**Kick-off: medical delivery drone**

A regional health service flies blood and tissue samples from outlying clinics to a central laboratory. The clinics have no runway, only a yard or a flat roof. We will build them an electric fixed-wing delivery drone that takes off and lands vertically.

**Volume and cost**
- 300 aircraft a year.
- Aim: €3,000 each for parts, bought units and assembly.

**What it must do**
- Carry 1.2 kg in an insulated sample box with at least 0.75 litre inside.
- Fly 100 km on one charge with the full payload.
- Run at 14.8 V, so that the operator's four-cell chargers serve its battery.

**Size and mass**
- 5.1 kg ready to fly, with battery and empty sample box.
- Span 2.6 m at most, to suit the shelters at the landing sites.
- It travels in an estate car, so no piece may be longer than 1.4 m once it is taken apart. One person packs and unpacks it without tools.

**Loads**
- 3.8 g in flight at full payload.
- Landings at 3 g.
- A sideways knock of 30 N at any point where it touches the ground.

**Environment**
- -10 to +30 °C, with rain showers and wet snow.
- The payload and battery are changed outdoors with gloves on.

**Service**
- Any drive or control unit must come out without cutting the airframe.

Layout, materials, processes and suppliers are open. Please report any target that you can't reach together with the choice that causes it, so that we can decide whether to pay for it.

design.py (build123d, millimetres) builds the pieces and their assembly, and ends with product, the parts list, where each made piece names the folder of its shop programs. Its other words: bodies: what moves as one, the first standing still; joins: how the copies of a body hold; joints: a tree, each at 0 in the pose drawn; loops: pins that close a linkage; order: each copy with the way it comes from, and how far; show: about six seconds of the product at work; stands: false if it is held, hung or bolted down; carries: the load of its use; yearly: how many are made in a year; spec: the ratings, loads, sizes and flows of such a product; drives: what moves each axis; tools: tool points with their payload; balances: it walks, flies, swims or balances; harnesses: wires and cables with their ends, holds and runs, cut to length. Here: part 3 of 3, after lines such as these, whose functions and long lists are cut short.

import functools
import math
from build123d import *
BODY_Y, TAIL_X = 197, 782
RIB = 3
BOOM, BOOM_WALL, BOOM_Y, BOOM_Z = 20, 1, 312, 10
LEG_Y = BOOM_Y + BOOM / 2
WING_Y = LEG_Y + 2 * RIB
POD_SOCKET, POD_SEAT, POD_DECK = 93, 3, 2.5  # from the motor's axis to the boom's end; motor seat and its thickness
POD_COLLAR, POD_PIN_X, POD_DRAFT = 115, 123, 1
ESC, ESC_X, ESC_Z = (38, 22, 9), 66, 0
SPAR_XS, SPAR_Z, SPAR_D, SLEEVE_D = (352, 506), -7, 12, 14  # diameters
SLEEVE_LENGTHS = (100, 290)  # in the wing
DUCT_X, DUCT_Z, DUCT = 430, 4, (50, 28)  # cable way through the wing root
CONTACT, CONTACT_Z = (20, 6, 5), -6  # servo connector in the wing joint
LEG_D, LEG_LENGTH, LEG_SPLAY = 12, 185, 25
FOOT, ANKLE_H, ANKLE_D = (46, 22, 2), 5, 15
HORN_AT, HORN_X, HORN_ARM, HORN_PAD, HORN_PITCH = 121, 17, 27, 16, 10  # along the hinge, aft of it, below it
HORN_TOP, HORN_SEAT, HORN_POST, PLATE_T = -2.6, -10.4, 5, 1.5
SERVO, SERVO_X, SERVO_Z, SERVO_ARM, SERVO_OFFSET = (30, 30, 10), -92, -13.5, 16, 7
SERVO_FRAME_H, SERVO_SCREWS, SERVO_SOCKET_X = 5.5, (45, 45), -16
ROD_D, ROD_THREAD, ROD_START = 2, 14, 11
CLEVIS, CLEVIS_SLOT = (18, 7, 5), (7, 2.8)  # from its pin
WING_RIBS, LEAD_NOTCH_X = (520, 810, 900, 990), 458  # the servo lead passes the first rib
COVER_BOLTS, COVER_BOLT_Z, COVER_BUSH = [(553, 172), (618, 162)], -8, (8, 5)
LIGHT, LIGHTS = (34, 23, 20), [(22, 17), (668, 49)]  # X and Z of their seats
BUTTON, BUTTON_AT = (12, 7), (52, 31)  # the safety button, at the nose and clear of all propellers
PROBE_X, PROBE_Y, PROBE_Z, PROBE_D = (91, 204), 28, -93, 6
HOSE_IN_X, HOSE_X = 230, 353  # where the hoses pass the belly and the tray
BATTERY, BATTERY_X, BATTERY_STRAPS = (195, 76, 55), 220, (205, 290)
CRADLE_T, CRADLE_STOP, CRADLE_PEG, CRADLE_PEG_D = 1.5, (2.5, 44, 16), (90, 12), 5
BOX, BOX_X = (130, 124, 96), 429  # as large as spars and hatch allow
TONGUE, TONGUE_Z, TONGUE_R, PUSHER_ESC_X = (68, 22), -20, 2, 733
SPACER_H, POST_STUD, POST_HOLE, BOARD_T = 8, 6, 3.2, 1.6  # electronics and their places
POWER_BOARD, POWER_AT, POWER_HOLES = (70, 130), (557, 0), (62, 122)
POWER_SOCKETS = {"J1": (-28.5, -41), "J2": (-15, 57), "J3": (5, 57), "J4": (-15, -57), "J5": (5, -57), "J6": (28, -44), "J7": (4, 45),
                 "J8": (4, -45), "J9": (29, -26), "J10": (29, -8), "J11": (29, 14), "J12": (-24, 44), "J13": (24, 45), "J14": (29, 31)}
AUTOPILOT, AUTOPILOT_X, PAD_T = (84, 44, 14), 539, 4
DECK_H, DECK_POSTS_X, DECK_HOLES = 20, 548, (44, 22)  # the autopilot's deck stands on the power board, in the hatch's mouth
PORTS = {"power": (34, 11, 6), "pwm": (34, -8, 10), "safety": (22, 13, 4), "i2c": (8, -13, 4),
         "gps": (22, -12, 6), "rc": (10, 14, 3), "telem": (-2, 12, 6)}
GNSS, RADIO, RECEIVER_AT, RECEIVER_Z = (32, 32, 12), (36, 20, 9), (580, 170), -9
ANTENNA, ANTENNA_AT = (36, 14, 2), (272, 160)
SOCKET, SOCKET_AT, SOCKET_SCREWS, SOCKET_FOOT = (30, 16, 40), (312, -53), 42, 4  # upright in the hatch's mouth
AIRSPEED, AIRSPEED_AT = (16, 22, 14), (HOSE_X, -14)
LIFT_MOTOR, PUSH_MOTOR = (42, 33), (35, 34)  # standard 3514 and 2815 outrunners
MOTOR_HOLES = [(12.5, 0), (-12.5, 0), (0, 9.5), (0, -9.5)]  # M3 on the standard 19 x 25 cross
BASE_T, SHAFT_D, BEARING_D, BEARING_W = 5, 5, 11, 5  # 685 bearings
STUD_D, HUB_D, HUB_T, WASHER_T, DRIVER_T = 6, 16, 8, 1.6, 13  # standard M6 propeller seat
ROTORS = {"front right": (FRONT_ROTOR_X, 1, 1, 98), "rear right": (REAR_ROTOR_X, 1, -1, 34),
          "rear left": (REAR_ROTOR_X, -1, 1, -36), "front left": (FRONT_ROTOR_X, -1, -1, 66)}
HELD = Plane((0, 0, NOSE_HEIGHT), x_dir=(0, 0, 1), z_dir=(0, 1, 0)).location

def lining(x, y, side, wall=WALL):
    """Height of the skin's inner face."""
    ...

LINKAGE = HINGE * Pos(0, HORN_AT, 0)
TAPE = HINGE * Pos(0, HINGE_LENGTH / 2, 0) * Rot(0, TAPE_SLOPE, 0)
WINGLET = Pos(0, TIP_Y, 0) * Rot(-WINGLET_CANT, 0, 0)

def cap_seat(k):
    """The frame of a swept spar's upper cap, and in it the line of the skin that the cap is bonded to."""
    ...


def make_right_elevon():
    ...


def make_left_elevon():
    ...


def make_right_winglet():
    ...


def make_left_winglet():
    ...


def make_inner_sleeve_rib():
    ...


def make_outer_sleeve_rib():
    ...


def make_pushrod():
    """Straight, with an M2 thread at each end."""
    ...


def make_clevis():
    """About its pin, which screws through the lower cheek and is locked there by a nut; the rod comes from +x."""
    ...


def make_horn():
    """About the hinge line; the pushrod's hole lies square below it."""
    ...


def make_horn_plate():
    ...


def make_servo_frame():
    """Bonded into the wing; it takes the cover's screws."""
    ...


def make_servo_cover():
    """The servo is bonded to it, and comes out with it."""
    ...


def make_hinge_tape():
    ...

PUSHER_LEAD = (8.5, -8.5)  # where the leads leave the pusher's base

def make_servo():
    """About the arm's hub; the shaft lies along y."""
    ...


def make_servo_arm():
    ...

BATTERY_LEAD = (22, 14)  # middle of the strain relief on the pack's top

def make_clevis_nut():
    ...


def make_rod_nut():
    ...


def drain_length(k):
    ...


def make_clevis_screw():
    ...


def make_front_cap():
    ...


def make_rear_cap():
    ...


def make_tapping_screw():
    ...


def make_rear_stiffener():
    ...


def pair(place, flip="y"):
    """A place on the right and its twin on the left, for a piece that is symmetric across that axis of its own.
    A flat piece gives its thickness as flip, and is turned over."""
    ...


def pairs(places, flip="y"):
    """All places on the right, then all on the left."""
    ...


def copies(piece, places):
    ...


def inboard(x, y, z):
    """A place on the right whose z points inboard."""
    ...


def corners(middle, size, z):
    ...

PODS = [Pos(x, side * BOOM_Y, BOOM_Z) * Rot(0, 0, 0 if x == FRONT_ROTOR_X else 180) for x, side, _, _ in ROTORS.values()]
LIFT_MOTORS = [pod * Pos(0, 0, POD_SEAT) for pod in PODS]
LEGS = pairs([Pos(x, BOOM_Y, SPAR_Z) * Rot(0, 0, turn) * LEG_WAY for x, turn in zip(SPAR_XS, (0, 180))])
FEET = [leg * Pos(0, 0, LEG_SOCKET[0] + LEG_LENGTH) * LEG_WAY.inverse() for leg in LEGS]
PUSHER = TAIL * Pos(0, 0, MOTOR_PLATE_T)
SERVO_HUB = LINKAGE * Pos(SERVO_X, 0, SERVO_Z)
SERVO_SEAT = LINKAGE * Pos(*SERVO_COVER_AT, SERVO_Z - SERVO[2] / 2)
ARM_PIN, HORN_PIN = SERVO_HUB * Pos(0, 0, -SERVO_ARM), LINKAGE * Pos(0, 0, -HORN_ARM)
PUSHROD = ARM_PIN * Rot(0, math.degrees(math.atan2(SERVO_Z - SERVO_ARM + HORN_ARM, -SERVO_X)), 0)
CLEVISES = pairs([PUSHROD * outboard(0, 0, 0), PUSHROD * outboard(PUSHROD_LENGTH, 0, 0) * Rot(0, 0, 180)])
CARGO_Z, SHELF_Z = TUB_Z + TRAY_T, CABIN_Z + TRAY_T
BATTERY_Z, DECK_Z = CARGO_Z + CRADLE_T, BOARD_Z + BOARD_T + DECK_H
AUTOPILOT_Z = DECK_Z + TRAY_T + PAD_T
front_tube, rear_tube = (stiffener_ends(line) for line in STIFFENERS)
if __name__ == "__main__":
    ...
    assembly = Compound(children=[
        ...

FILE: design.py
        *copies(make_rear_stiffener(), pair(Plane(rear_tube[0], z_dir=rear_tube[1] - rear_tube[0]).location)),  # Rear stiffener
        *copies(make_front_cap(), pair(cap_seat(0)[0])),  # Front cap
        *copies(make_rear_cap(), pair(cap_seat(1)[0])),  # Rear cap
        *copies(make_inner_sleeve_rib(), pair(inboard(0, WING_Y + SLEEVE_LENGTHS[0], 0), RIB)),  # Inner sleeve rib
        *copies(make_outer_sleeve_rib(), pair(inboard(0, WING_Y + SLEEVE_LENGTHS[1], 0), RIB)),  # Outer sleeve rib
        HELD * WINGLET * make_right_winglet(),  # Right winglet-1
        HELD * pair(WINGLET)[1] * make_left_winglet(),  # Left winglet-1
        HELD * make_right_elevon(),  # Right elevon-1
        HELD * make_left_elevon(),  # Left elevon-1
        *copies(make_hinge_tape(), pair(TAPE)),  # Hinge tape
        *copies(make_horn(), pair(LINKAGE)),  # Horn
        *copies(make_horn_plate(), pair(LINKAGE * Pos(HORN_X, 0, HORN_TOP))),  # Horn plate
        *copies(make_tapping_screw(), pairs([LINKAGE * at for at in corners((HORN_X, 0), (HORN_PITCH, HORN_PITCH), HORN_TOP + PLATE_T)])),  # Horn screw
        *copies(make_servo(), pair(SERVO_HUB, "z")),  # Servo
        *copies(make_servo_arm(), pair(SERVO_HUB, "x")),  # Servo arm
        *copies(make_servo_frame(), pair(SERVO_SEAT)),  # Servo frame
        *copies(make_servo_cover(), pair(SERVO_SEAT * Pos(0, 0, -PLATE_T), PLATE_T)),  # Servo cover
        *copies(make_tapping_screw(), pairs([SERVO_SEAT * at * Rot(180, 0, 0) for at in corners((0, 0), SERVO_SCREWS, -PLATE_T)])),  # Cover screw
        *copies(make_pushrod(), pair(PUSHROD * Pos(ROD_START, 0, 0) * Rot(0, 90, 0))),  # Pushrod
        *copies(make_clevis(), CLEVISES),  # Clevis
        *copies(make_clevis_screw(), [clevis * Pos(0, 0, CLEVIS[1] / 2) for clevis in CLEVISES]),  # Clevis screw
        *copies(make_clevis_nut(), [clevis * Pos(0, 0, -CLEVIS[1] / 2) * Rot(180, 0, 0) for clevis in CLEVISES]),  # Clevis nut
        *copies(make_rod_nut(), [clevis * Pos(CLEVIS[0], 0, 0) * Rot(0, 90, 0) for clevis in CLEVISES]),  # Rod nut
    ])


# ---------------------------------------------------------------- Joins, joints and order of assembly

def at(x, y, z, place=Location()):
    return [round(v, 3) for v in (HELD * place * Pos(x, y, z)).position]


def way(x, y, z, place=Location()):
    frame = HELD * place
    return [round(v, 6) for v in (frame * Pos(x, y, z)).position - frame.position]


def some(name, *numbers):
    return [f"{name}-{n}" for n in numbers]


def batch(name, index, count):
    """The index-th lot of that many copies."""
    return some(name, *range((index - 1) * count + 1, index * count + 1))


def put(names, direction=None, travel=60):
    step = {"put": [names] if isinstance(names, str) else names}
    return step | {"from": direction, "travel": travel} if direction else step


def glued(base, *names):
    return [[name, base, "glue"] for name in names]


UP, DOWN, AFT, AHEAD = way(0, 0, 1), way(0, 0, -1), way(1, 0, 0), way(-1, 0, 0)
SIDES = [("Right", 1, 1, (1, 2)), ("Left", 2, -1, (4, 3))]  # name, number, sign of Y, front and rear rotor
PROPELLERS = ["Anticlockwise propeller-1", "Clockwise propeller-1", "Anticlockwise propeller-2", "Clockwise propeller-2"]
SADDLE_NAMES = ["Saddle-1", "Mirrored saddle-1", "Mirrored saddle-2", "Saddle-2"]
KEEPER_NAMES = ["Lock keeper-1", "Left lock keeper-1"]
STRAPS = ["Battery strap-1", "Battery strap-2", "Cargo strap-1"]


def module_steps(side, n, s, rotors):
    out, inward = way(0, s, 0), way(0, -s, 0)
    steps = [put(f"{side} core-1")]
    for k in (2 * n - 1, 2 * n):
        steps += [{"group": f"saddle {k}", "steps": [put(SADDLE_NAMES[k - 1]), put(batch("Insert", k, 2), inward, 10)]}, put(f"@saddle {k}", out)]
    steps += [
        {"group": f"boom {n}", "steps": [put(f"{side} boom-1"), put(f"Boom grommet-{n}", inward)]}, put(f"@boom {n}", out),
        put(batch("Boom spacer", n, 4), out), put(f"Lock tongue-{n}", out),
        {"group": f"leg rib {n}", "steps": [put(f"Leg rib-{n}"), put(f"Wing contact-{2 * n - 1}", inward)]}, put(f"@leg rib {n}", out),
        put(batch("Boom bolt", n, 4), out),
        put(f"Root rib-{n}", inward), put(batch("Guide tube", n, 2), out, 130),
    ]
    for k, end in zip(rotors, (AHEAD, AFT)):
        steps += [put(f"Boom liner-{k}", end), put(f"Motor pod-{k}", end), put(f"Pod screw-{4 * k}", DOWN),
                  put([f"Lift motor base-{k}", f"Lift stator-{k}", *batch("Lift bearing", k, 2), f"Lift bell-{k}"], UP),
                  put(batch("Motor washer", k, 4), DOWN), put(batch("Motor screw", k, 4), DOWN), put(f"Speed controller-{k}", UP)]
    for k in rotors:
        steps += [put(f"Pod cover-{k}", UP), put(batch("Pod screw", k, 4)[:3], UP)]
    steps.append(put(f"{side} core top-1", UP))
    for k in (2 * n - 1, 2 * n):
        down, across, back = (way(*direction, LEGS[k - 1]) for direction in ((0, 0, 1), (0, 1, 0), (0, -1, 0)))
        steps += [put(f"Leg-{k}", down), put(f"Foot-{k}", down), put(f"Leg screw-{k}", across, 25), put(f"Leg nut-{k}", back, 25)]
    return [{"group": f"{side.lower()} module", "steps": steps}, put(f"@{side.lower()} module", out, 450), put(batch("Root screw", n, 2), out, 160)]


def wing_steps(side, n, s, _):
    out, inward = way(0, s, 0), way(0, -s, 0)
    frame = pair(LINKAGE)[n - 1]
    above, below, along = way(0, 0, 1, frame), way(0, 0, -1, frame), way(0, s, 0, frame)
    steps = [
        put(f"{side} wing-1"),
        put([f"Inner sleeve rib-{n}", f"Outer sleeve rib-{n}"], UP), put([f"Front stiffener-{n}", f"Rear stiffener-{n}"], DOWN),
        put([f"Front cap-{n}", f"Rear cap-{n}"], UP),
        put(f"Servo frame-{n}", below), put(KEEPER_NAMES[n - 1], DOWN),
        {"group": f"servo {n}", "steps": [put(f"Servo cover-{n}"), put([f"Servo-{n}", f"Servo arm-{n}"], above)]},
        put(f"@servo {n}", below), put(batch("Cover screw", n, 4), below),
        {"group": f"wing rib {n}", "steps": [put(f"Wing rib-{n}"), put([f"Wing contact-{2 * n}", f"Short sleeve-{n}", f"Long sleeve-{n}"], out)]},
        put(f"@wing rib {n}", inward, 310), put([f"Short strip-{n}", f"Long strip-{n}"], DOWN),
        put(f"{side} wing top-1", UP),
        {"group": f"elevon {n}", "steps": [put(f"{side} elevon-1"), put(f"Horn-{n}", below), put(f"Horn plate-{n}", above), put(batch("Horn screw", n, 4), above)]},
        put(f"@elevon {n}", AFT, 250), put(f"Hinge tape-{n}", above),
        {"group": f"pushrod {n}", "steps": [put(f"Pushrod-{n}"), *(put(f"{name}-{k}", way(-1, 0, 0, CLEVISES[k - 1]), 20)
                                                                 for k in (2 * n - 1, 2 * n) for name in ("Rod nut", "Clevis"))]},
        put(f"@pushrod {n}", below), put(batch("Clevis screw", n, 2), along, 14), put(batch("Clevis nut", n, 2), way(0, -s, 0, frame), 14),
        put(f"{side} winglet-1", way(0, s, 0, pair(WINGLET)[n - 1])),
    ]
    return [{"group": f"{side.lower()} wing", "steps": steps}, put(f"@{side.lower()} wing", out, 330),
            {"group": f"lock pin {n}", "steps": [put(f"Lock knob-{n}"), put(f"Lock pin-{n}", AFT, 130)]},
            {"put": [f"@lock pin {n}"], "path": [way(105, 0, 0), way(0, 0, -200)]}]


ORDER = [
    put("Lower shell-1"), put("Firewall-1", UP),
    {"group": "pylon", "steps": [put("Probe pylon-1"), put("Probe insert-1", DOWN, 10)]}, put("@pylon", DOWN),
    put("Pitot probe-1", AHEAD, 220), put("Probe screw-1", DOWN),
    {"group": "floor", "steps": [
        put("Cargo tray-1"), put([*some("Board post", 5, 6), "Link rail-1", "Airspeed sensor-1", "Battery cradle-1"], UP),
        put([*some("Post nut", 5, 6), *some("Rail screw", 1, 2), *some("Tee nut", 5, 6)], DOWN),
        put("Battery socket-1", UP), put(some("Socket screw", 1, 2), UP), {"put": STRAPS, "in_place": "threaded"}]}, put("@floor", UP, 90),
    {"group": "shelf", "steps": [put("Avionics tray-1"), put(batch("Board post", 1, 4), UP), put(batch("Post nut", 1, 4), DOWN)]}, put("@shelf", UP),
    {"group": "sleeves", "steps": [
        put("Body rib-1"), put([*some("Body sleeve", 1, 2), *some("Tee nut", 1, 2)], way(0, -1, 0)),
        put("Body rib-2", way(0, -1, 0)), put(some("Tee nut", 3, 4), way(0, 1, 0))]}, put("@sleeves", UP, 90),
    {"group": "power", "steps": [put("Power board-1"), put(batch("Deck post", 1, 4), UP), put(some("Post nut", 7, 8, 9, 10), DOWN)]}, put("@power", UP),
    {"put": ["Link board-1"], "path": [way(0, -3, 0), way(0, 0, 100)]}, put(batch("Board screw", 1, 6), UP),
    put("Autopilot deck-1", UP), put(batch("Deck screw", 1, 4), UP), put("Damping pad-1", UP), put("Autopilot-1", UP),
    put(["Satellite receiver-1", "Radio receiver-1", "Aerial-1"], UP),
    {"group": "pusher", "steps": [put(["Pusher motor base-1", "Pusher stator-1", *some("Pusher bearing", 1, 2), "Pusher bell-1"]),
                                  put("Motor plate-1", AHEAD), put(batch("Motor screw", 5, 4), AHEAD, 80), put("Speed controller-5", UP)]},
    put("@pusher", AFT, 90), put(batch("Plate screw", 1, 4), AFT, 90),
    {"group": "back", "steps": [put("Upper shell-1"), put([*batch("Magnet", 1, 4), *some("Strobe", 1, 2), "Safety button-1"], UP)]},
    put("@back", UP, 100), put([*some("Front drain", 1, 2), *some("Rear drain", 1, 2)], UP, 150),
    put(["Right front cover-1", "Left front cover-1"], UP, 90),
    *(step for side, n, _, _ in SIDES for step in (
        {"group": f"rear cover {n}", "steps": [put(f"{side} rear cover-1"), put(batch("Cover bush", n, 2), DOWN)]}, put(f"@rear cover {n}", UP, 90))),
    put(batch("Cover bolt", 1, 4), DOWN),
    put(["Front spar-1", "Rear spar-1"], way(0, 1, 0), 850),
    *(step for side in SIDES for step in module_steps(*side)),
    *(step for side in SIDES for step in wing_steps(*side)),
    put(PROPELLERS, UP), put(batch("Propeller washer", 1, 4), UP), put(batch("Propeller nut", 1, 4), UP),
    put("Propeller driver-1", AFT), put("Pusher propeller-1", AFT), put("Spinner nut-1", AFT),
    {"put": ["Battery-1"], "turn": {"at": at(BATTERY_X - BATTERY[0] / 2, 0, CARGO_Z + CRADLE_STOP[2]), "axis": way(0, -1, 0), "angle": 12},
     "path": [way(115, 0, 25), way(0, 0, 140)]},
    put("Sample box-1", UP, 160),
    {"group": "hatch", "steps": [put("Hatch-1"), put(batch("Magnet", 2, 4), DOWN), put("Hatch catch-1", UP)]}, put("@hatch", UP),
]

# Autopilot, receivers, aerial and sensor are stuck on with foam tape, controllers with heat-conducting tape; straps close by hook and loop
DRAIN_TUBES = [*some("Front drain", 1, 2), *some("Rear drain", 1, 2)]

JOINS = [
    *glued("Lower shell-1", "Upper shell-1", "Cargo tray-1", "Avionics tray-1", "Firewall-1", "Probe pylon-1", *some("Body sleeve", 1, 2),
           *some("Body rib", 1, 2), "Satellite receiver-1", "Radio receiver-1", "Aerial-1", "Right front cover-1", "Left front cover-1", *DRAIN_TUBES),
    *glued("Upper shell-1", "Firewall-1", *some("Body rib", 1, 2), *some("Strobe", 1, 2), "Safety button-1", *batch("Magnet", 1, 4), *DRAIN_TUBES),
    *glued("Hatch-1", "Hatch catch-1", *batch("Magnet", 2, 4)),
    *([f"Magnet-{k}", f"Magnet-{k + 4}", "magnet"] for k in range(1, 5)),
    ["Probe insert-1", "Probe pylon-1", "press"], *glued("Cargo tray-1", "Airspeed sensor-1", *some("Tee nut", 5, 6)),
    *glued("Damping pad-1", "Autopilot deck-1", "Autopilot-1"), *glued("Motor plate-1", "Speed controller-5"),
    *([band, held, "tie"] for band, load in (("Battery strap-1", "Battery-1"), ("Battery strap-2", "Battery-1"), ("Cargo strap-1", "Sample box-1"))
      for held in (load, "Cargo tray-1")),
]
BODIES = {"airframe": ["Lower shell-1"], "pusher": ["Pusher bell-1", "Propeller driver-1", "Pusher propeller-1", "Spinner nut-1"]}
JOINTS = [{"name": "pusher", "type": "hinge", "on": "airframe", "moves": "pusher", "at": at(0, 0, 10, PUSHER), "axis": AFT}]
DRIVES = [{"joint": "pusher", "by": ["Pusher stator-1", "Pusher bell-1"], "rated": 0.35, "peak": 0.5, "speed": 60000}]
LOOPS = []

for k, (name, (_, _, sense, _)) in enumerate(ROTORS.items(), 1):
    rotor = f"{name} rotor"
    BODIES[rotor] = [f"Lift bell-{k}", PROPELLERS[k - 1], f"Propeller washer-{k}", f"Propeller nut-{k}"]
    JOINTS.append({"name": rotor, "type": "hinge", "on": "airframe", "moves": rotor, "at": at(0, 0, 10, LIFT_MOTORS[k - 1]), "axis": way(0, 0, sense)})
    DRIVES.append({"joint": rotor, "by": [f"Lift stator-{k}", f"Lift bell-{k}"], "rated": 0.38, "peak": 0.65, "speed": 63000})
    JOINS += glued(f"Motor pod-{k}", f"Speed controller-{k}")

for side, n, s, rotors in SIDES:
    elevon, servo, rod = (f"{side.lower()} {part}" for part in ("elevon", "servo", "pushrod"))
    axis = way(0, 1, 0, pair(LINKAGE)[n - 1])  # positive: trailing edge down
    hinge_at, hub_at, arm_at, horn_at = (at(0, 0, 0, pair(place)[n - 1]) for place in (LINKAGE, SERVO_HUB, ARM_PIN, HORN_PIN))
    BODIES[elevon] = [f"{side} elevon-1", f"Horn-{n}", f"Horn plate-{n}", *batch("Horn screw", n, 4)]
    BODIES[servo] = [f"Servo arm-{n}"]
    BODIES[rod] = [f"Pushrod-{n}", *(copy for name in ("Clevis", "Clevis screw", "Clevis nut", "Rod nut") for copy in batch(name, n, 2))]
    JOINTS += [
        {"name": servo, "type": "hinge", "on": "airframe", "moves": servo, "at": hub_at, "axis": axis, "range": [-40, 40]},
        {"name": rod, "type": "hinge", "on": servo, "moves": rod, "at": arm_at, "axis": axis},
        {"name": elevon, "type": "hinge", "on": "airframe", "moves": elevon, "at": hinge_at, "axis": axis, "flexes": f"Hinge tape-{n}"},
    ]
    LOOPS.append({"between": [rod, elevon], "at": horn_at, "axis": axis})
    DRIVES.append({"joint": servo, "by": [f"Servo-{n}", f"Servo arm-{n}"], "rated": 0.4, "peak": 0.6, "speed": 460})
    JOINS += [
        *glued(f"Body rib-{n}", *some("Body sleeve", 1, 2), *batch("Tee nut", n, 2)),        *glued(f"{side} rear cover-1", *batch("Cover bush", n, 2)),
        *glued(f"{side} core-1", f"{side} core top-1", f"Root rib-{n}", f"Leg rib-{n}", f"{side} boom-1", *batch("Guide tube", n, 2)),
        *glued(f"{side} core top-1", f"Root rib-{n}", f"Leg rib-{n}", f"{side} boom-1"),
        *glued(f"{side} boom-1", f"Boom grommet-{n}", *some("Motor pod", *rotors)),
        *glued(f"Leg rib-{n}", f"Lock tongue-{n}", f"Wing contact-{2 * n - 1}", *batch("Guide tube", n, 2)),
        *([insert, SADDLE_NAMES[k - 1], "press"] for k in (2 * n - 1, 2 * n) for insert in batch("Insert", k, 2)),  # knurled and heat-set
        *(join for k in (2 * n - 1, 2 * n) for join in ([f"Leg-{k}", SADDLE_NAMES[k - 1], "clamp"], [f"Foot-{k}", f"Leg-{k}", "glue"])),
        *glued(f"{side} wing top-1", f"{side} wing-1", f"{side} winglet-1", *(f"{name}-{n}" for name in (
            "Wing rib", "Inner sleeve rib", "Outer sleeve rib", "Front cap", "Rear cap", "Hinge tape"))),
        *glued(f"{side} wing-1", f"{side} winglet-1", KEEPER_NAMES[n - 1], *(f"{name}-{n}" for name in (
            "Wing rib", "Inner sleeve rib", "Outer sleeve rib", "Short sleeve", "Long sleeve", "Short strip", "Long strip",
            "Front stiffener", "Rear stiffener", "Front cap", "Rear cap", "Servo frame"))),
        *glued(f"Wing rib-{n}", KEEPER_NAMES[n - 1], f"Wing contact-{2 * n}", f"Short sleeve-{n}", f"Long sleeve-{n}"),
        *glued(f"Inner sleeve rib-{n}", f"Short sleeve-{n}", f"Long sleeve-{n}"), *glued(f"Outer sleeve rib-{n}", f"Long sleeve-{n}"),
        *glued(f"Servo-{n}", f"Servo cover-{n}"), *glued(f"{side} elevon-1", f"Hinge tape-{n}", f"Horn-{n}"),
        [f"Lock pin-{n}", f"Lock knob-{n}", "glue"], [f"Lock knob-{n}", KEEPER_NAMES[n - 1], "snap"],
    ]


# ---------------------------------------------------------------- Wiring
# VBAT  14.8 V from the battery's AS150 (pulling it isolates the aircraft; the pack's own protection cuts a short):
#       power board J2 to J6 (XT60), to five 60 A controllers, each with three phase leads to its motor.
#       A lift motor takes 18 to 22 A in hover (17 to 19 N) and 46 A at full throttle (32 N at 10,400 rpm).
#       The pusher takes 13 A in cruise, 27 A in a climb at its rated torque and 39 A at full throttle (27 N, 0.45 N m, 9,800 rpm).
#       In all: 80 A in hover, 120 A for ten seconds of transition, 223 A for a moment with all five at full throttle.
# VFC   behind a 2 A fuse: the autopilot's converter.  VSRV  behind a 3 A fuse: the servos' converter.
# VAUX  behind a 1.5 A fuse: the link board (J12), which makes 3.8, 3.3 and 1.8 V from 0.7 A.
# +5V   1 A, from either converter through a diode: autopilot (J11), and through it both receivers and the airspeed sensor.
# +5VS  3 A: elevon servos (J7, J8, through the wing contacts).  +5VL  from it behind a 0.75 A fuse: strobes (J13).
# M1 to M5, S1, S2: the autopilot's outputs (J10). It gives none until the safety button on the nose (J13, J14) is pressed;
#       a second press or a kill command ends them.

def end(copy, by, point, out, row=None, place=Location(), **more):
    return {"on": copy, "by": by, "at": at(*point, place), "out": way(*out, place), **more} | ({"row": way(*row, place)} if row else {})


def on_board(ref, board="Power board-1", **more):
    return {"board": board, "ref": ref, **more}


def port(name):
    x, y, pins = PORTS[name]
    return end("Autopilot-1", f"JST GH {pins}", (AUTOPILOT_X + x, y, AUTOPILOT_Z + AUTOPILOT[2]), (0, 0, 1), (0, 1, 0), keyed="label")


def taped(copy, x, y, along, rise):
    """Tape on the inside of the lower skin."""
    return {"by": "tape", "on": copy, "at": at(x, y, lining(x, y, -1) + rise), "along": way(*along)}


def tied(sleeve, y, rise, along=(1, 0, 0)):
    """Cloth tape round one of the body's two sleeves."""
    return {"by": "tape", "on": f"Body sleeve-{sleeve}", "at": at(SPAR_XS[sleeve - 1], y, SPAR_Z + SLEEVE_D / 2 + rise), "along": way(*along)}


def past_bay(y, rise):
    """Holds beside the payload bay: on both sleeves and on the floor between them."""
    return {"t1": tied(1, y, rise), "t2": tied(2, y, rise), "floor": taped("Lower shell-1", BOX_X, y, (1, 0, 0), rise + 0.5)}


def run(*stops, cover=None):
    via = [at(*stop) if isinstance(stop, tuple) else stop for stop in stops]
    return {"via": via, "cover": cover} if cover else via


def lead(name, after, first, second, stops, wires, holds=None, cover=None):
    """A harness between two ends. Wires: net, pin, pin, kind, amps."""
    return {"name": name, "after": after, "ends": {"a": first, "b": second}, "holds": holds or {}, "runs": [run("a", *stops, "b", cover=cover)],
            "wires": [[net, f"a.{p}", f"b.{q}", kind, amps] for net, p, q, kind, amps in wires]}


def pin_to_pin(*nets):
    colours = {"GND": "black", "+5V": "red", "3V3": "red"}
    return [(net, k, k, f"AWG28 silicone {colours.get(net, 'white')}", 0.3 if net in colours else 0.01) for k, net in enumerate(nets, 1) if net]


PHASES = [(phase, k, k, "AWG14 silicone black", 26) for k, phase in enumerate("UVW", 1)]
ESC_MID = ESC_Z + ESC[2] / 2
UNITS_IN = "Aerial-1"  # the body is wired while it is open


def module_harness(side, n, s, rotors):
    plugged = {"after": f"@{side.lower()} module", "keyed": "label"}
    ends = {"signal": on_board(f"J{6 + n}", **plugged),
            "wing": end(f"Wing contact-{2 * n - 1}", "lead", (DUCT_X, s * (LEG_Y + RIB - CONTACT[2]), CONTACT_Z), (0, -s, 0), (1, 0, 0))}
    holds = {"root": {"by": "glue", "on": f"Root rib-{n}", "at": at(DUCT_X, s * (BODY_Y + 1.5 * RIB), -4.6), "along": way(0, s, 0)},
             "signalhold": tied(2, s * 77, 1.8, (-0.8, s * 0.6, 0)),
             "inner": {"at": at(452, s * 138, 10), "along": way(-0.6, s * 0.8, -0.2)},
             "outer": {"at": at(DUCT_X, s * 255, 6), "along": way(0, s, 0)}}
    runs = [run("inner", 73, "root", 57, "outer", cover="braid"), run("outer", 70, (DUCT_X, s * 298, CONTACT_Z), "wing"),
            run("signal", 85, (545, s * 44, 8), "signalhold", 95, "inner")]
    wires = [[net, f"signal.{k + 4}", f"wing.{k}", f"AWG24 silicone {colour}", amps]
             for k, (net, colour, amps) in enumerate(((f"S{n}", "orange", 0.01), ("+5VS", "red", 1), ("GND", "brown", 1)), 1)]
    for i, (name, k, fore) in enumerate(zip(("front", "rear"), rotors, (-1, 1))):
        ref = f"J{2 * n + i}"
        x = POWER_AT[0] + POWER_SOCKETS[ref][0]
        ends[f"{name}plug"] = on_board(ref, **plugged)
        ends[name] = end(f"Speed controller-{k}", "solder", (ESC_X + ESC[0] / 2, 0, ESC_MID), (1, 0, 0), (0, 1, 0), PODS[k - 1], pitch=3.8)
        holds[f"{name}hold"] = tied(2, s * (94 + 14 * i), 3.8, (-0.8, s * 0.6, 0))
        runs += [run(f"{name}plug", (72, 95)[i], (x - 12, s * 70, 20), f"{name}hold", (75, 66)[i], "inner"),
                 run("outer", (382, 400)[i], (DUCT_X + 5 * fore, s * 297, BOOM_Z), (DUCT_X + 28 * fore, s * (BOOM_Y + 1), 12),
                     *((DUCT_X + far * fore, s * BOOM_Y, z) for far, z in ((64, 13.5), (90, 13.5), (200, 11))),
                     (POD_PIN_X, 0, 0.5, PODS[k - 1]), name, cover="twisted")]
        wires += [["GND", f"{name}plug.1", f"{name}.1", "AWG14 silicone black", 22], ["VBAT", f"{name}plug.2", f"{name}.4", "AWG14 silicone red", 22],
                  [f"M{k}", f"signal.{2 * i + 1}", f"{name}.3", "AWG28 silicone white", 0.01],
                  ["GND", f"signal.{2 * i + 2}", f"{name}.2", "AWG28 silicone black", 0.01]]
    return {"name": f"{side} module", "after": f"Speed controller-{rotors[1]}", "ends": ends, "holds": holds, "runs": runs, "wires": wires}


def servo_lead(side, n, s, _):
    wing, servo = f"{side} wing-1", pair(SERVO_HUB)[n - 1]
    return lead(f"{side} servo", f"@wing rib {n}",
                end(f"Wing contact-{2 * n}", "lead", (DUCT_X, s * (LEG_Y + RIB + CONTACT[2]), CONTACT_Z), (0, s, 0), (1, 0, 0)),
                end(f"Servo-{n}", "JST PH 3", (SERVO_SOCKET_X, -s * (SERVO[1] + 3), 0), (0, -s, 0), (1, 0, 0), servo),
                [146, (436, s * 392, -3), (442, s * 426, 0), "t1", 115, (LEAD_NOTCH_X, s * WING_RIBS[0], -3), "t2",
                 135, (478, s * 616, 0), (502, s * 645, -4), "t3", 120],
                [(f"S{n}", 1, 1, "AWG24 orange", 0.01), ("+5VS", 2, 2, "AWG24 red", 1), ("GND", 3, 3, "AWG24 brown", 1)],
                {"t1": taped(wing, 448, s * 470, (0.2, s, 0), 1.9), "t2": taped(wing, 470, s * 576, (0.2, s, 0), 1.9),
                 "t3": taped(wing, 545, s * 664, (0.9, 0.4 * s, 0), 1.9)})


def coupled(name, after, first, second, stops, cables, holds=None):
    """Ready-made cables or hoses between two ends."""
    return {"name": name, "after": after, "ends": {"a": first, "b": second}, "holds": holds or {}, "runs": [run("a", *stops, "b")],
            "cables": [{"kind": kind, "d": d, "from": "a", "to": "b"} for kind, d in cables]}


PUSHER_ESC_Z = TONGUE_Z + ESC[2] / 2
MAINS = [("BAT", 1, 1, "AWG6 silicone red", 80), ("GND", 2, 2, "AWG6 silicone black", 80)]

HARNESSES = [
    lead("Battery lead", "Sample box-1",
         end("Battery-1", "lead", (BATTERY_X + BATTERY_LEAD[0] + 10, BATTERY_LEAD[1], BATTERY_Z + BATTERY[2] + 8), (1, 0, 0), (0, 1, 0)),
         end("Battery socket-1", "AS150", (*SOCKET_AT, CARGO_Z + SOCKET[2]), (0, 0, 1), (1, 0, 0)),
         [135, (290, 8, 30), (311, -26, 51)], MAINS),
    lead("Supply", UNITS_IN, end("Battery socket-1", "solder", (SOCKET_AT[0], SOCKET_AT[1] - SOCKET[1] / 2, CARGO_Z + 12), (0, -1, 0), (1, 0, 0), pitch=13),
         on_board("J1"), [130, (336, -92, -33), "floor", 150, (468, -91, -20), (497, -73, 13), (518, -51, 13)], MAINS,
         {"floor": {"by": "glue", "on": "Cargo tray-1", "at": at(424, -94, CARGO_Z + 7.4), "along": AFT}}),
    *(module_harness(*side) for side in SIDES),
    *(servo_lead(*side) for side in SIDES),
    *(lead(f"Lift motor {k}", f"Speed controller-{k}",
           end(f"Lift motor base-{k}", "lead", (LIFT_MOTOR[0] / 2, 0, POD_SEAT + 4.1), (1, 0, 0), (0, 1, 0), pod),
           end(f"Speed controller-{k}", "solder", (ESC_X - ESC[0] / 2, 0, ESC_MID), (-1, 0, 0), (0, 1, 0), pod, pitch=4), [26], PHASES)
      for k, pod in enumerate(PODS, 1)),
    lead("Pusher motor", "Speed controller-5", end("Pusher motor base-1", "lead", (*PUSHER_LEAD, 0), (0, 0, -1), (1, 1, 0), PUSHER),
         end("Speed controller-5", "solder", (PUSHER_ESC_X + ESC[0] / 2, 0, PUSHER_ESC_Z), (1, 0, 0), (0, 1, 0), pitch=4), [35], PHASES),
    {"name": "Pusher", "after": "Speed controller-5",  # unplugged at the hatch, it draws out through the firewall with the motor
     "ends": {"plug": on_board("J6", keyed="label", after="@pusher"), "signal": on_board("J9", after="@pusher"),
              "esc": end("Speed controller-5", "solder", (PUSHER_ESC_X - ESC[0] / 2, 0, PUSHER_ESC_Z), (-1, 0, 0), (0, 1, 0), pitch=4.8)},
     "holds": {"y": {"at": at(640, -32, 2), "along": way(1, 0.4, -0.4)}},
     "runs": [run("plug", 75, (603, -42, 22), "y", 88, (686, -5, -14), "esc"), run("signal", 70, (598, -28, 0), (620, -34, 6), "y")],
     "wires": [["GND", "plug.1", "esc.1", "AWG12 silicone black", 27], ["VBAT", "plug.2", "esc.4", "AWG12 silicone red", 27],
               ["M5", "signal.1", "esc.3", "AWG28 silicone white", 0.01], ["GND", "signal.2", "esc.2", "AWG28 silicone black", 0.01]]},
    lead("Autopilot power", UNITS_IN, on_board("J11"), port("power"), [70, (588, 13, 28)], pin_to_pin("+5V", "+5V", "CURRENT", "VOLTAGE", "GND", "GND")),
    lead("Outputs", UNITS_IN, on_board("J10"), port("pwm"), [70, (588, -8, 28)], pin_to_pin("", "M1", "M2", "M3", "M4", "M5", "S1", "S2", "", "GND")),
    lead("Safety", UNITS_IN, on_board("J14"), port("safety"), [85, (582, 29, 30)], pin_to_pin("3V3", "SAFETY", "BUZZER", "GND")),
    lead("Satellite receiver", UNITS_IN, port("gps"),
         end("Satellite receiver-1", "JST GH 6", (RECEIVER_AT[0], GNSS[1] / 2 - RECEIVER_AT[1], RECEIVER_Z + 5), (0, 1, 0), (1, 0, 0)),
         [148, (568, -26, 34), (590, -68, 12), "t", 70], pin_to_pin("+5V", "GPS_TX", "GPS_RX", "SCL", "SDA", "GND"),
         {"t": taped("Lower shell-1", 604, -112, (0, -1, 0.4), 2.4)}, "twisted"),
    lead("Radio receiver", UNITS_IN, port("rc"),
         end("Radio receiver-1", "JST GH 3", (RECEIVER_AT[0], RECEIVER_AT[1] - RADIO[1] / 2, RECEIVER_Z + 5), (0, -1, 0), (1, 0, 0)),
         [150, (560, 30, 34), (592, 72, 8), "t", 75], pin_to_pin("+5V", "SBUS", "GND"), {"t": taped("Lower shell-1", 604, 112, (0, 1, 0.4), 2)}, "twisted"),
    lead("Airspeed", UNITS_IN, port("i2c"),
         end("Airspeed sensor-1", "JST GH 4", (AIRSPEED_AT[0], AIRSPEED_AT[1] - AIRSPEED[1] / 2, CARGO_Z + 9), (0, -1, 0), (1, 0, 0)),
         [150, (558, -32, 34), (578, -74, 4), "t", 90, "t2", 90, "floor", 90, "t1", 140, (330, -108, 0), (346, -60, -24)], pin_to_pin("+5V", "SCL", "SDA", "GND"),
         {"t": taped("Lower shell-1", 572, -106, (-0.7, -0.7, 0), 1.8), **past_bay(-134, 1.4)}, "twisted"),
    lead("Telemetry", UNITS_IN, port("telem"), on_board("J2", "Link board-1"),
         [150, (554, 34, 34), (582, 70, 2), "t", 105, "t2", 90, "floor", 90, "t1", 125, (320, 104, 6)],
         pin_to_pin("", "LINK_RX", "LINK_TX", "", "", "GND"), {"t": taped("Lower shell-1", 580, 100, (-0.7, 0.7, 0), 1.6), **past_bay(140, 1.2)}, "twisted"),
    lead("Link supply", UNITS_IN, on_board("J12"), on_board("J1", "Link board-1"),
         [115, (532, 64, -6), (528, 116, -6), "t2", 90, "floor", 90, "t1", 110, (322, 112, 14)],
         [("VAUX", 1, 1, "AWG24 silicone red", 0.7), ("GND", 2, 2, "AWG24 silicone black", 0.7)], past_bay(133, 1.5)),
    {"name": "Strobes", "after": "@back",
     "ends": {"plug": on_board("J13"), "button": end("Safety button-1", "lead", (BUTTON_AT[0], 0, BUTTON_AT[1]), (0, 0, -1), (0, 1, 0)),
              **{name: end(f"Strobe-{k}", "lead", (x + 6, 0, z), (0, 0, -1), (0, 1, 0))
                 for k, (name, (x, z)) in enumerate(zip(("nose", "tail"), LIGHTS), 1)}},
     "holds": {"y": {"at": at(POWER_AT[0] + POWER_SOCKETS["J13"][0], POWER_SOCKETS["J13"][1], 1), "along": UP},
               **past_bay(148, 1.6), "t3": taped("Lower shell-1", 230, 116, (-0.9, -0.4, 0), 2.4), "t4": taped("Lower shell-1", 116, 58, (-0.9, -0.4, 0.1), 2.2)},
     "runs": [run("plug", 12.5, "y", 135, (610, 40, 22), (658, 8, 24), "tail"),
              run("y", 145, (578, 62, 8), (550, 120, 3), "t2", 85, "floor", 85, "t1", 140, "t3", 135, "t4", 140, (40, 10, -8), "nose"),
              run("t4", 130, (64, 12, -10), "button")],
     "wires": [*([net, f"plug.{2 * i + k}", f"{name}.{k}", f"AWG26 silicone {colour}", 0.2]
                 for i, name in enumerate(("nose", "tail")) for k, net, colour in ((1, "+5VL", "red"), (2, "GND", "black"))),
               ["3V3", "plug.5", "button.1", "AWG28 silicone yellow", 0.01], ["SAFETY", "plug.6", "button.2", "AWG28 silicone white", 0.01]]},
    coupled("Aerial", UNITS_IN, end("Aerial-1", "lead", (ANTENNA_AT[0], ANTENNA_AT[1] - ANTENNA[1] / 2, 0), (0, -1, 0)),
            on_board("J3", "Link board-1", exit=way(0, 1, 0)), [135, (258, 112, -16)], [("coax", 1.1)]),
    # The hoses go on the probe before it is fitted, and lie free in the bilge, so that they follow it when it is drawn out
    coupled("Pitot hoses", "@pylon", end("Pitot probe-1", "fitting", (PROBE_X[1], PROBE_Y, PROBE_Z), (1, 0, 0), (0, 1, 0)),
            end("Airspeed sensor-1", "fitting", (HOSE_X, AIRSPEED_AT[1] + AIRSPEED[1] / 2 + 3, CARGO_Z + 10), (0, 1, 0), (1, 0, 0), after="@floor"),
            [250, (222, PROBE_Y, -86), (HOSE_IN_X + 1, PROBE_Y, -69), (250, PROBE_Y - 4, -57), (292, -16, -66), (334, PROBE_Y - 6, -62),
             (HOSE_X, PROBE_Y - 4, -45)], [("silicone hose 3x1.5", 3)] * 2),
]


# ---------------------------------------------------------------- Product

def made(material, finish, *names, **more):
    return {name: {"folder": name.lower().replace(" ", "_"), "material": material, "finish": finish, **more} for name in names}


def bought(what, grams, finish, material=None, threads=None):
    return {"bought": what, "grams": grams, "finish": finish} | ({"material": material} if material else {}) | ({"threads": threads} if threads else {})


def thread(male, d, pitch, z0, z1, x=0, y=0):
    return {"male": male, "d": d, "pitch": pitch, "from": [x, y, z0], "to": [x, y, z1]}


def carbon(outside, bore, length):
    grams = round(math.pi / 4 * (outside ** 2 - bore ** 2) * length * 0.00155)
    return bought(f"carbon fibre tube {outside} x {bore} x {length}", grams, CARBON, "carbon fibre")


FOAM, BLACK, CARBON = "#2e2f34 plastic", "#18181b plastic", "#17171a plastic"
LIFT_UNIT = "brushless outrunner motor 3514, 800 rpm/V, 14.8 V 850 W"
PUSH_UNIT = "brushless outrunner motor 2815, 800 rpm/V, 14.8 V 650 W"
SERVO_UNIT = "digital wing servo 30 x 30 x 10, metal gears, 5 V, 0.6 N m, with lead socket"
BASE_THREADS = [thread(False, 3, 0.5, 0, BASE_T, x, y) for x, y in MOTOR_HOLES]
LIFT = [f"{name} rotor" for name in ROTORS]

product = {
    "name": "Vertical take-off flying-wing delivery drone",
    "yearly": 300,
    "pieces": {
        **made("foam", FOAM, "Lower shell", "Upper shell", "Hatch", "Short strip", "Long strip",
               *(f"{side} {name}" for side in ("Right", "Left") for name in ("front cover", "rear cover", "core", "core top", "wing", "wing top", "elevon", "winglet"))),
        **made("foam", BLACK, "Damping pad"),
        **made("plywood", "black paint", "Body rib", "Root rib", "Wing rib", "Leg rib", "Inner sleeve rib", "Outer sleeve rib", "Firewall"),
        **made("plywood", "plywood", "Cargo tray", "Avionics tray", "Autopilot deck"),
        **made("aluminium 5052-H32", "aluminium", "Pod cover", "Motor plate"),
        **made("PA6-GF30", BLACK, "Motor pod"),
        **made("PA12", BLACK, "Saddle", "Mirrored saddle", "Foot", "Horn", "Servo frame", "Boom grommet", "Boom liner", "Lock knob",
               "Hatch catch", "Battery cradle", "Link rail"),
        **made("PA12", FOAM, "Probe pylon"),
        **made("PA12", "white plastic", "Lock keeper", "Left lock keeper", "Lock tongue"),
        **made("ASA", BLACK, "Servo cover", "Horn plate"),
        **made("fabric", BLACK, "Hinge tape"),
        **made("stainless steel 304", "stainless steel", "Pushrod", "Lock pin"),
        **made("FR4", "green", "Power board", "Link board"),
        **{f"{side} boom": bought("square carbon fibre tube 20 x 20 x 1 x 690", 80, CARBON, "carbon fibre") for side in ("Right", "Left")},
        "Body sleeve": carbon(14, 12.3, 400), "Short sleeve": carbon(14, 12.3, 103), "Long sleeve": carbon(14, 12.3, 293),
        "Front spar": carbon(12, 10, 856), "Rear spar": carbon(12, 10, 1236) | {"bought": "carbon fibre tube 12 x 10 x 1236, mostly lengthwise fibres"},
        "Front stiffener": carbon(6, 5, 736), "Rear stiffener": carbon(6, 5, 770), "Leg": carbon(12, 10, LEG_LENGTH), "Guide tube": carbon(9, 8, 122),
        "Front cap": bought("carbon fibre strip 6 x 1 x 747", 7, CARBON, "carbon fibre"),
        "Rear cap": bought("carbon fibre strip 6 x 1 x 770", 7, CARBON, "carbon fibre"),
        **{name: bought(f"PVC tube 5 x 4 x {drain_length(k)}", 1, BLACK, "PVC") for k, name in enumerate(("Front drain", "Rear drain"))},
        "Lift motor base": bought(LIFT_UNIT, 16, BLACK, "aluminium 6061-T6", BASE_THREADS),
        "Lift stator": bought(LIFT_UNIT, 60, "copper"),
        "Lift bearing": bought(LIFT_UNIT, 2, "steel"),
        "Lift bell": bought(LIFT_UNIT, 50, BLACK, "steel C45", [thread(True, STUD_D, 1, LIFT_MOTOR[1] + 6, LIFT_MOTOR[1] + HUB_T + 10)]),
        "Pusher motor base": bought(PUSH_UNIT, 14, "aluminium", "aluminium 6061-T6", BASE_THREADS),
        "Pusher stator": bought(PUSH_UNIT, 52, "copper"),
        "Pusher bearing": bought(PUSH_UNIT, 2, "steel"),
        "Pusher bell": bought(PUSH_UNIT, 45, BLACK, "steel C45", [thread(True, STUD_D, 1, PUSH_MOTOR[1] + DRIVER_T + 4, PUSH_MOTOR[1] + DRIVER_T + HUB_T + 10)]),
        "Propeller driver": bought("propeller drive washer, 6 mm bore", 7, "#a3182f paint", "aluminium 6061-T6"),
        "Spinner nut": bought("self-locking spinner nut M6", 7, BLACK, "aluminium 6061-T6", [thread(False, STUD_D, 1, 0, 13)]),
        "Anticlockwise propeller": bought("long-fibre electric propeller 12 x 4.5, anticlockwise, to 12,500 rpm", 25, "#2c2c30 plastic", "PA6-GF30"),
        "Clockwise propeller": bought("long-fibre electric propeller 12 x 4.5, clockwise, to 12,500 rpm", 25, "#2c2c30 plastic", "PA6-GF30"),
        "Pusher propeller": bought("long-fibre electric pusher propeller 12 x 6, to 12,500 rpm", 26, BLACK, "PA6-GF30"),
        "Speed controller": bought("potted brushless speed controller 60 A, 14.8 V, IP67", 20, "#2a2a2e plastic"),
        "Servo": bought(SERVO_UNIT, 26, BLACK), "Servo arm": bought(SERVO_UNIT, 2, BLACK),
        "Clevis": bought("aluminium clevis M2 for a screw pin", 0.8, BLACK, "aluminium 6061-T6", [
            thread(False, ROD_D, 0.4, -CLEVIS_SLOT[1] / 2, -CLEVIS[1] / 2),
            {"male": False, "d": ROD_D, "pitch": 0.4, "from": [CLEVIS[0], 0, 0], "to": [CLEVIS_SLOT[0], 0, 0]}]),
        "Wing contact": bought("magnetic connector half, 3 pins, 2 A, with leads", 2, BLACK),
        "Battery": bought("lithium polymer battery 4S 14.8 V 23 Ah with protection and thermistor", 1700, "#27436b plastic"),
        "Battery socket": bought("AS150 anti-spark socket with mounting foot, 150 A, 250 A for seconds", 22, "#b3201c plastic"),
        "Battery strap": bought("hook-and-loop strap 20 x 330", 5, BLACK, "fabric"),
        "Cargo strap": bought("hook-and-loop strap 20 x 520", 7, BLACK, "fabric"),
        "Sample box": bought("insulated sample box 130 x 124 x 96", 90, "white plastic", "PP"),
        "Autopilot": bought("flight controller with inertial sensors and barometer, 5 V 2 W", 33, "#d9d9dc plastic"),
        "Satellite receiver": bought("GNSS receiver with compass, 5 V 0.3 W", 18, BLACK),
        "Radio receiver": bought("radio control receiver, 5 V 0.3 W", 6, BLACK),
        "Aerial": bought("adhesive LTE aerial with U.FL lead", 3, BLACK),
        "Airspeed sensor": bought("differential pressure sensor, I2C, 5 V", 5, BLACK),
        "Pitot probe": bought("pitot-static probe 6 x 113", 7, "aluminium", "aluminium 6061-T6"),
        "Strobe": bought("anti-collision LED strobe 5 V 1 W", 9, "white plastic"),
        "Safety button": bought("sealed push button 12 mm with leads, IP67", 2, BLACK),
        **{name: bought(f"aluminium male-female spacer M3 x {height}", grams, "aluminium", "aluminium 6061-T6",
                        [thread(False, 3, 0.5, height, height - POST_STUD), thread(True, 3, 0.5, 0, -POST_STUD)])
           for name, height, grams in (("Board post", SPACER_H, 0.6), ("Deck post", DECK_H, 1.4))},
        "Boom spacer": bought("aluminium spacer 5 x 3.2 x 19", 0.6, "aluminium", "aluminium 6061-T6"),
        "Tee nut": bought("tee nut M4", 2, "zinc steel", "mild steel S235", [thread(False, 4, 0.7, RIB - 0.2, -1.5)]),
        "Cover bush": bought("knurled nylon bush M3, 8 x 5", 0.3, BLACK, "PA6", [thread(False, 3, 0.5, 0, COVER_BUSH[1])]),
        "Cover bolt": bought("nylon socket screw M3 x 12", 0.2, BLACK, "PA6", [thread(True, 3, 0.5, 0, -12)]),
        "Magnet": {"bought": "MAGNET 8x3"}, **{name: {"bought": "INSERT M3x5"} for name in ("Insert", "Probe insert")},
        # Screws into metal go in with thread-locking compound
        **{name: {"bought": "ISO7380 M3x6"} for name in ("Board screw", "Deck screw")}, "Motor screw": {"bought": "ISO7380 M3x8", "finish": "blackened steel"},
        "Boom bolt": {"bought": "ISO7380 M3x30"}, **{name: {"bought": "ISO7380 M4x8"} for name in ("Root screw", "Socket screw")},
        "Leg screw": {"bought": "ISO7380 M3x16"}, "Leg nut": {"bought": "ISO10511 M3", "finish": "blackened steel"}, "Post nut": {"bought": "ISO10511 M3"},
        "Clevis screw": {"bought": "ISO4762 M2x10"}, "Clevis nut": {"bought": "ISO10511 M2"},
        "Rod nut": {"bought": "ISO4032 M2"}, "Probe screw": {"bought": "ISO4026 M3x6"},
        **{name: {"bought": "TAPPING 2.2x6.5"} for name in ("Pod screw", "Horn screw", "Rail screw")}, "Plate screw": {"bought": "TAPPING 2.9x9.5"},
        "Cover screw": {"bought": "TAPPING 2.2x6.5", "finish": "blackened steel"}, "Motor washer": {"bought": "ISO7089 M3", "finish": "blackened steel"},
        "Propeller washer": {"bought": "ISO7089 M6", "finish": "blackened steel"}, "Propeller nut": {"bought": "ISO7040 M6", "finish": "blackened steel"},
    },
    "bodies": BODIES,
    "joins": JOINS,
    "joints": JOINTS,
    "loops": LOOPS,
    "drives": DRIVES,
    "tools": [{"on": "Cargo tray-1", "at": at(BOX_X, 0, CARGO_Z), "payload_kg": 1.2}],
    "carries": [{"on": ["Sample box-1"], "newtons": 12, "way": DOWN}],
    "balances": True,
    "stands": False,
    "order": ORDER,
    "harnesses": HARNESSES,
    "spec": {
        "grams": 5000 + 90, "size": [2350, None, None], "volts": 14.8,  # with battery and the empty sample box
        "loads": [
            *({"on": f"Motor pod-{k}", "newtons": 32, "way": UP, "at": at(0, 0, 0, motor)} for k, motor in enumerate(LIFT_MOTORS, 1)),  # full thrust
            {"on": "Motor plate-1", "newtons": 25, "way": AHEAD, "at": at(0, 0, 0, PUSHER)},
            *({"on": f"Foot-{k}", "newtons": newtons, "way": push, "at": at(0, 0, -ANKLE_H, FEET[k - 1])}  # a landing at 3 g, and a knock
              for k in (1, 2) for newtons, push in ((65, UP), (30, way(0, 1, 0)))),
        ],
    },
    "show": [
        {"move": {rotor: 1440 for rotor in LIFT}, "seconds": 1.5, "steady": True},  # climb
        {"move": {**{rotor: 2520 for rotor in LIFT}, "pusher": 1080}, "seconds": 1.2, "steady": True},  # transition
        {"move": {"pusher": 1800, "right servo": -38, "left servo": -38}, "seconds": 0.8, "steady": True},  # pitch up
        {"move": {"pusher": 2520, "right servo": -38, "left servo": 38}, "seconds": 0.8, "steady": True},  # roll right
        {"move": {"pusher": 3240, "right servo": 38, "left servo": -38}, "seconds": 0.8, "steady": True},  # roll left
        {"move": {**{rotor: 3960 for rotor in LIFT}, "pusher": 3600, "right servo": 0, "left servo": 0}, "seconds": 1.5, "steady": True},  # land
    ],
}
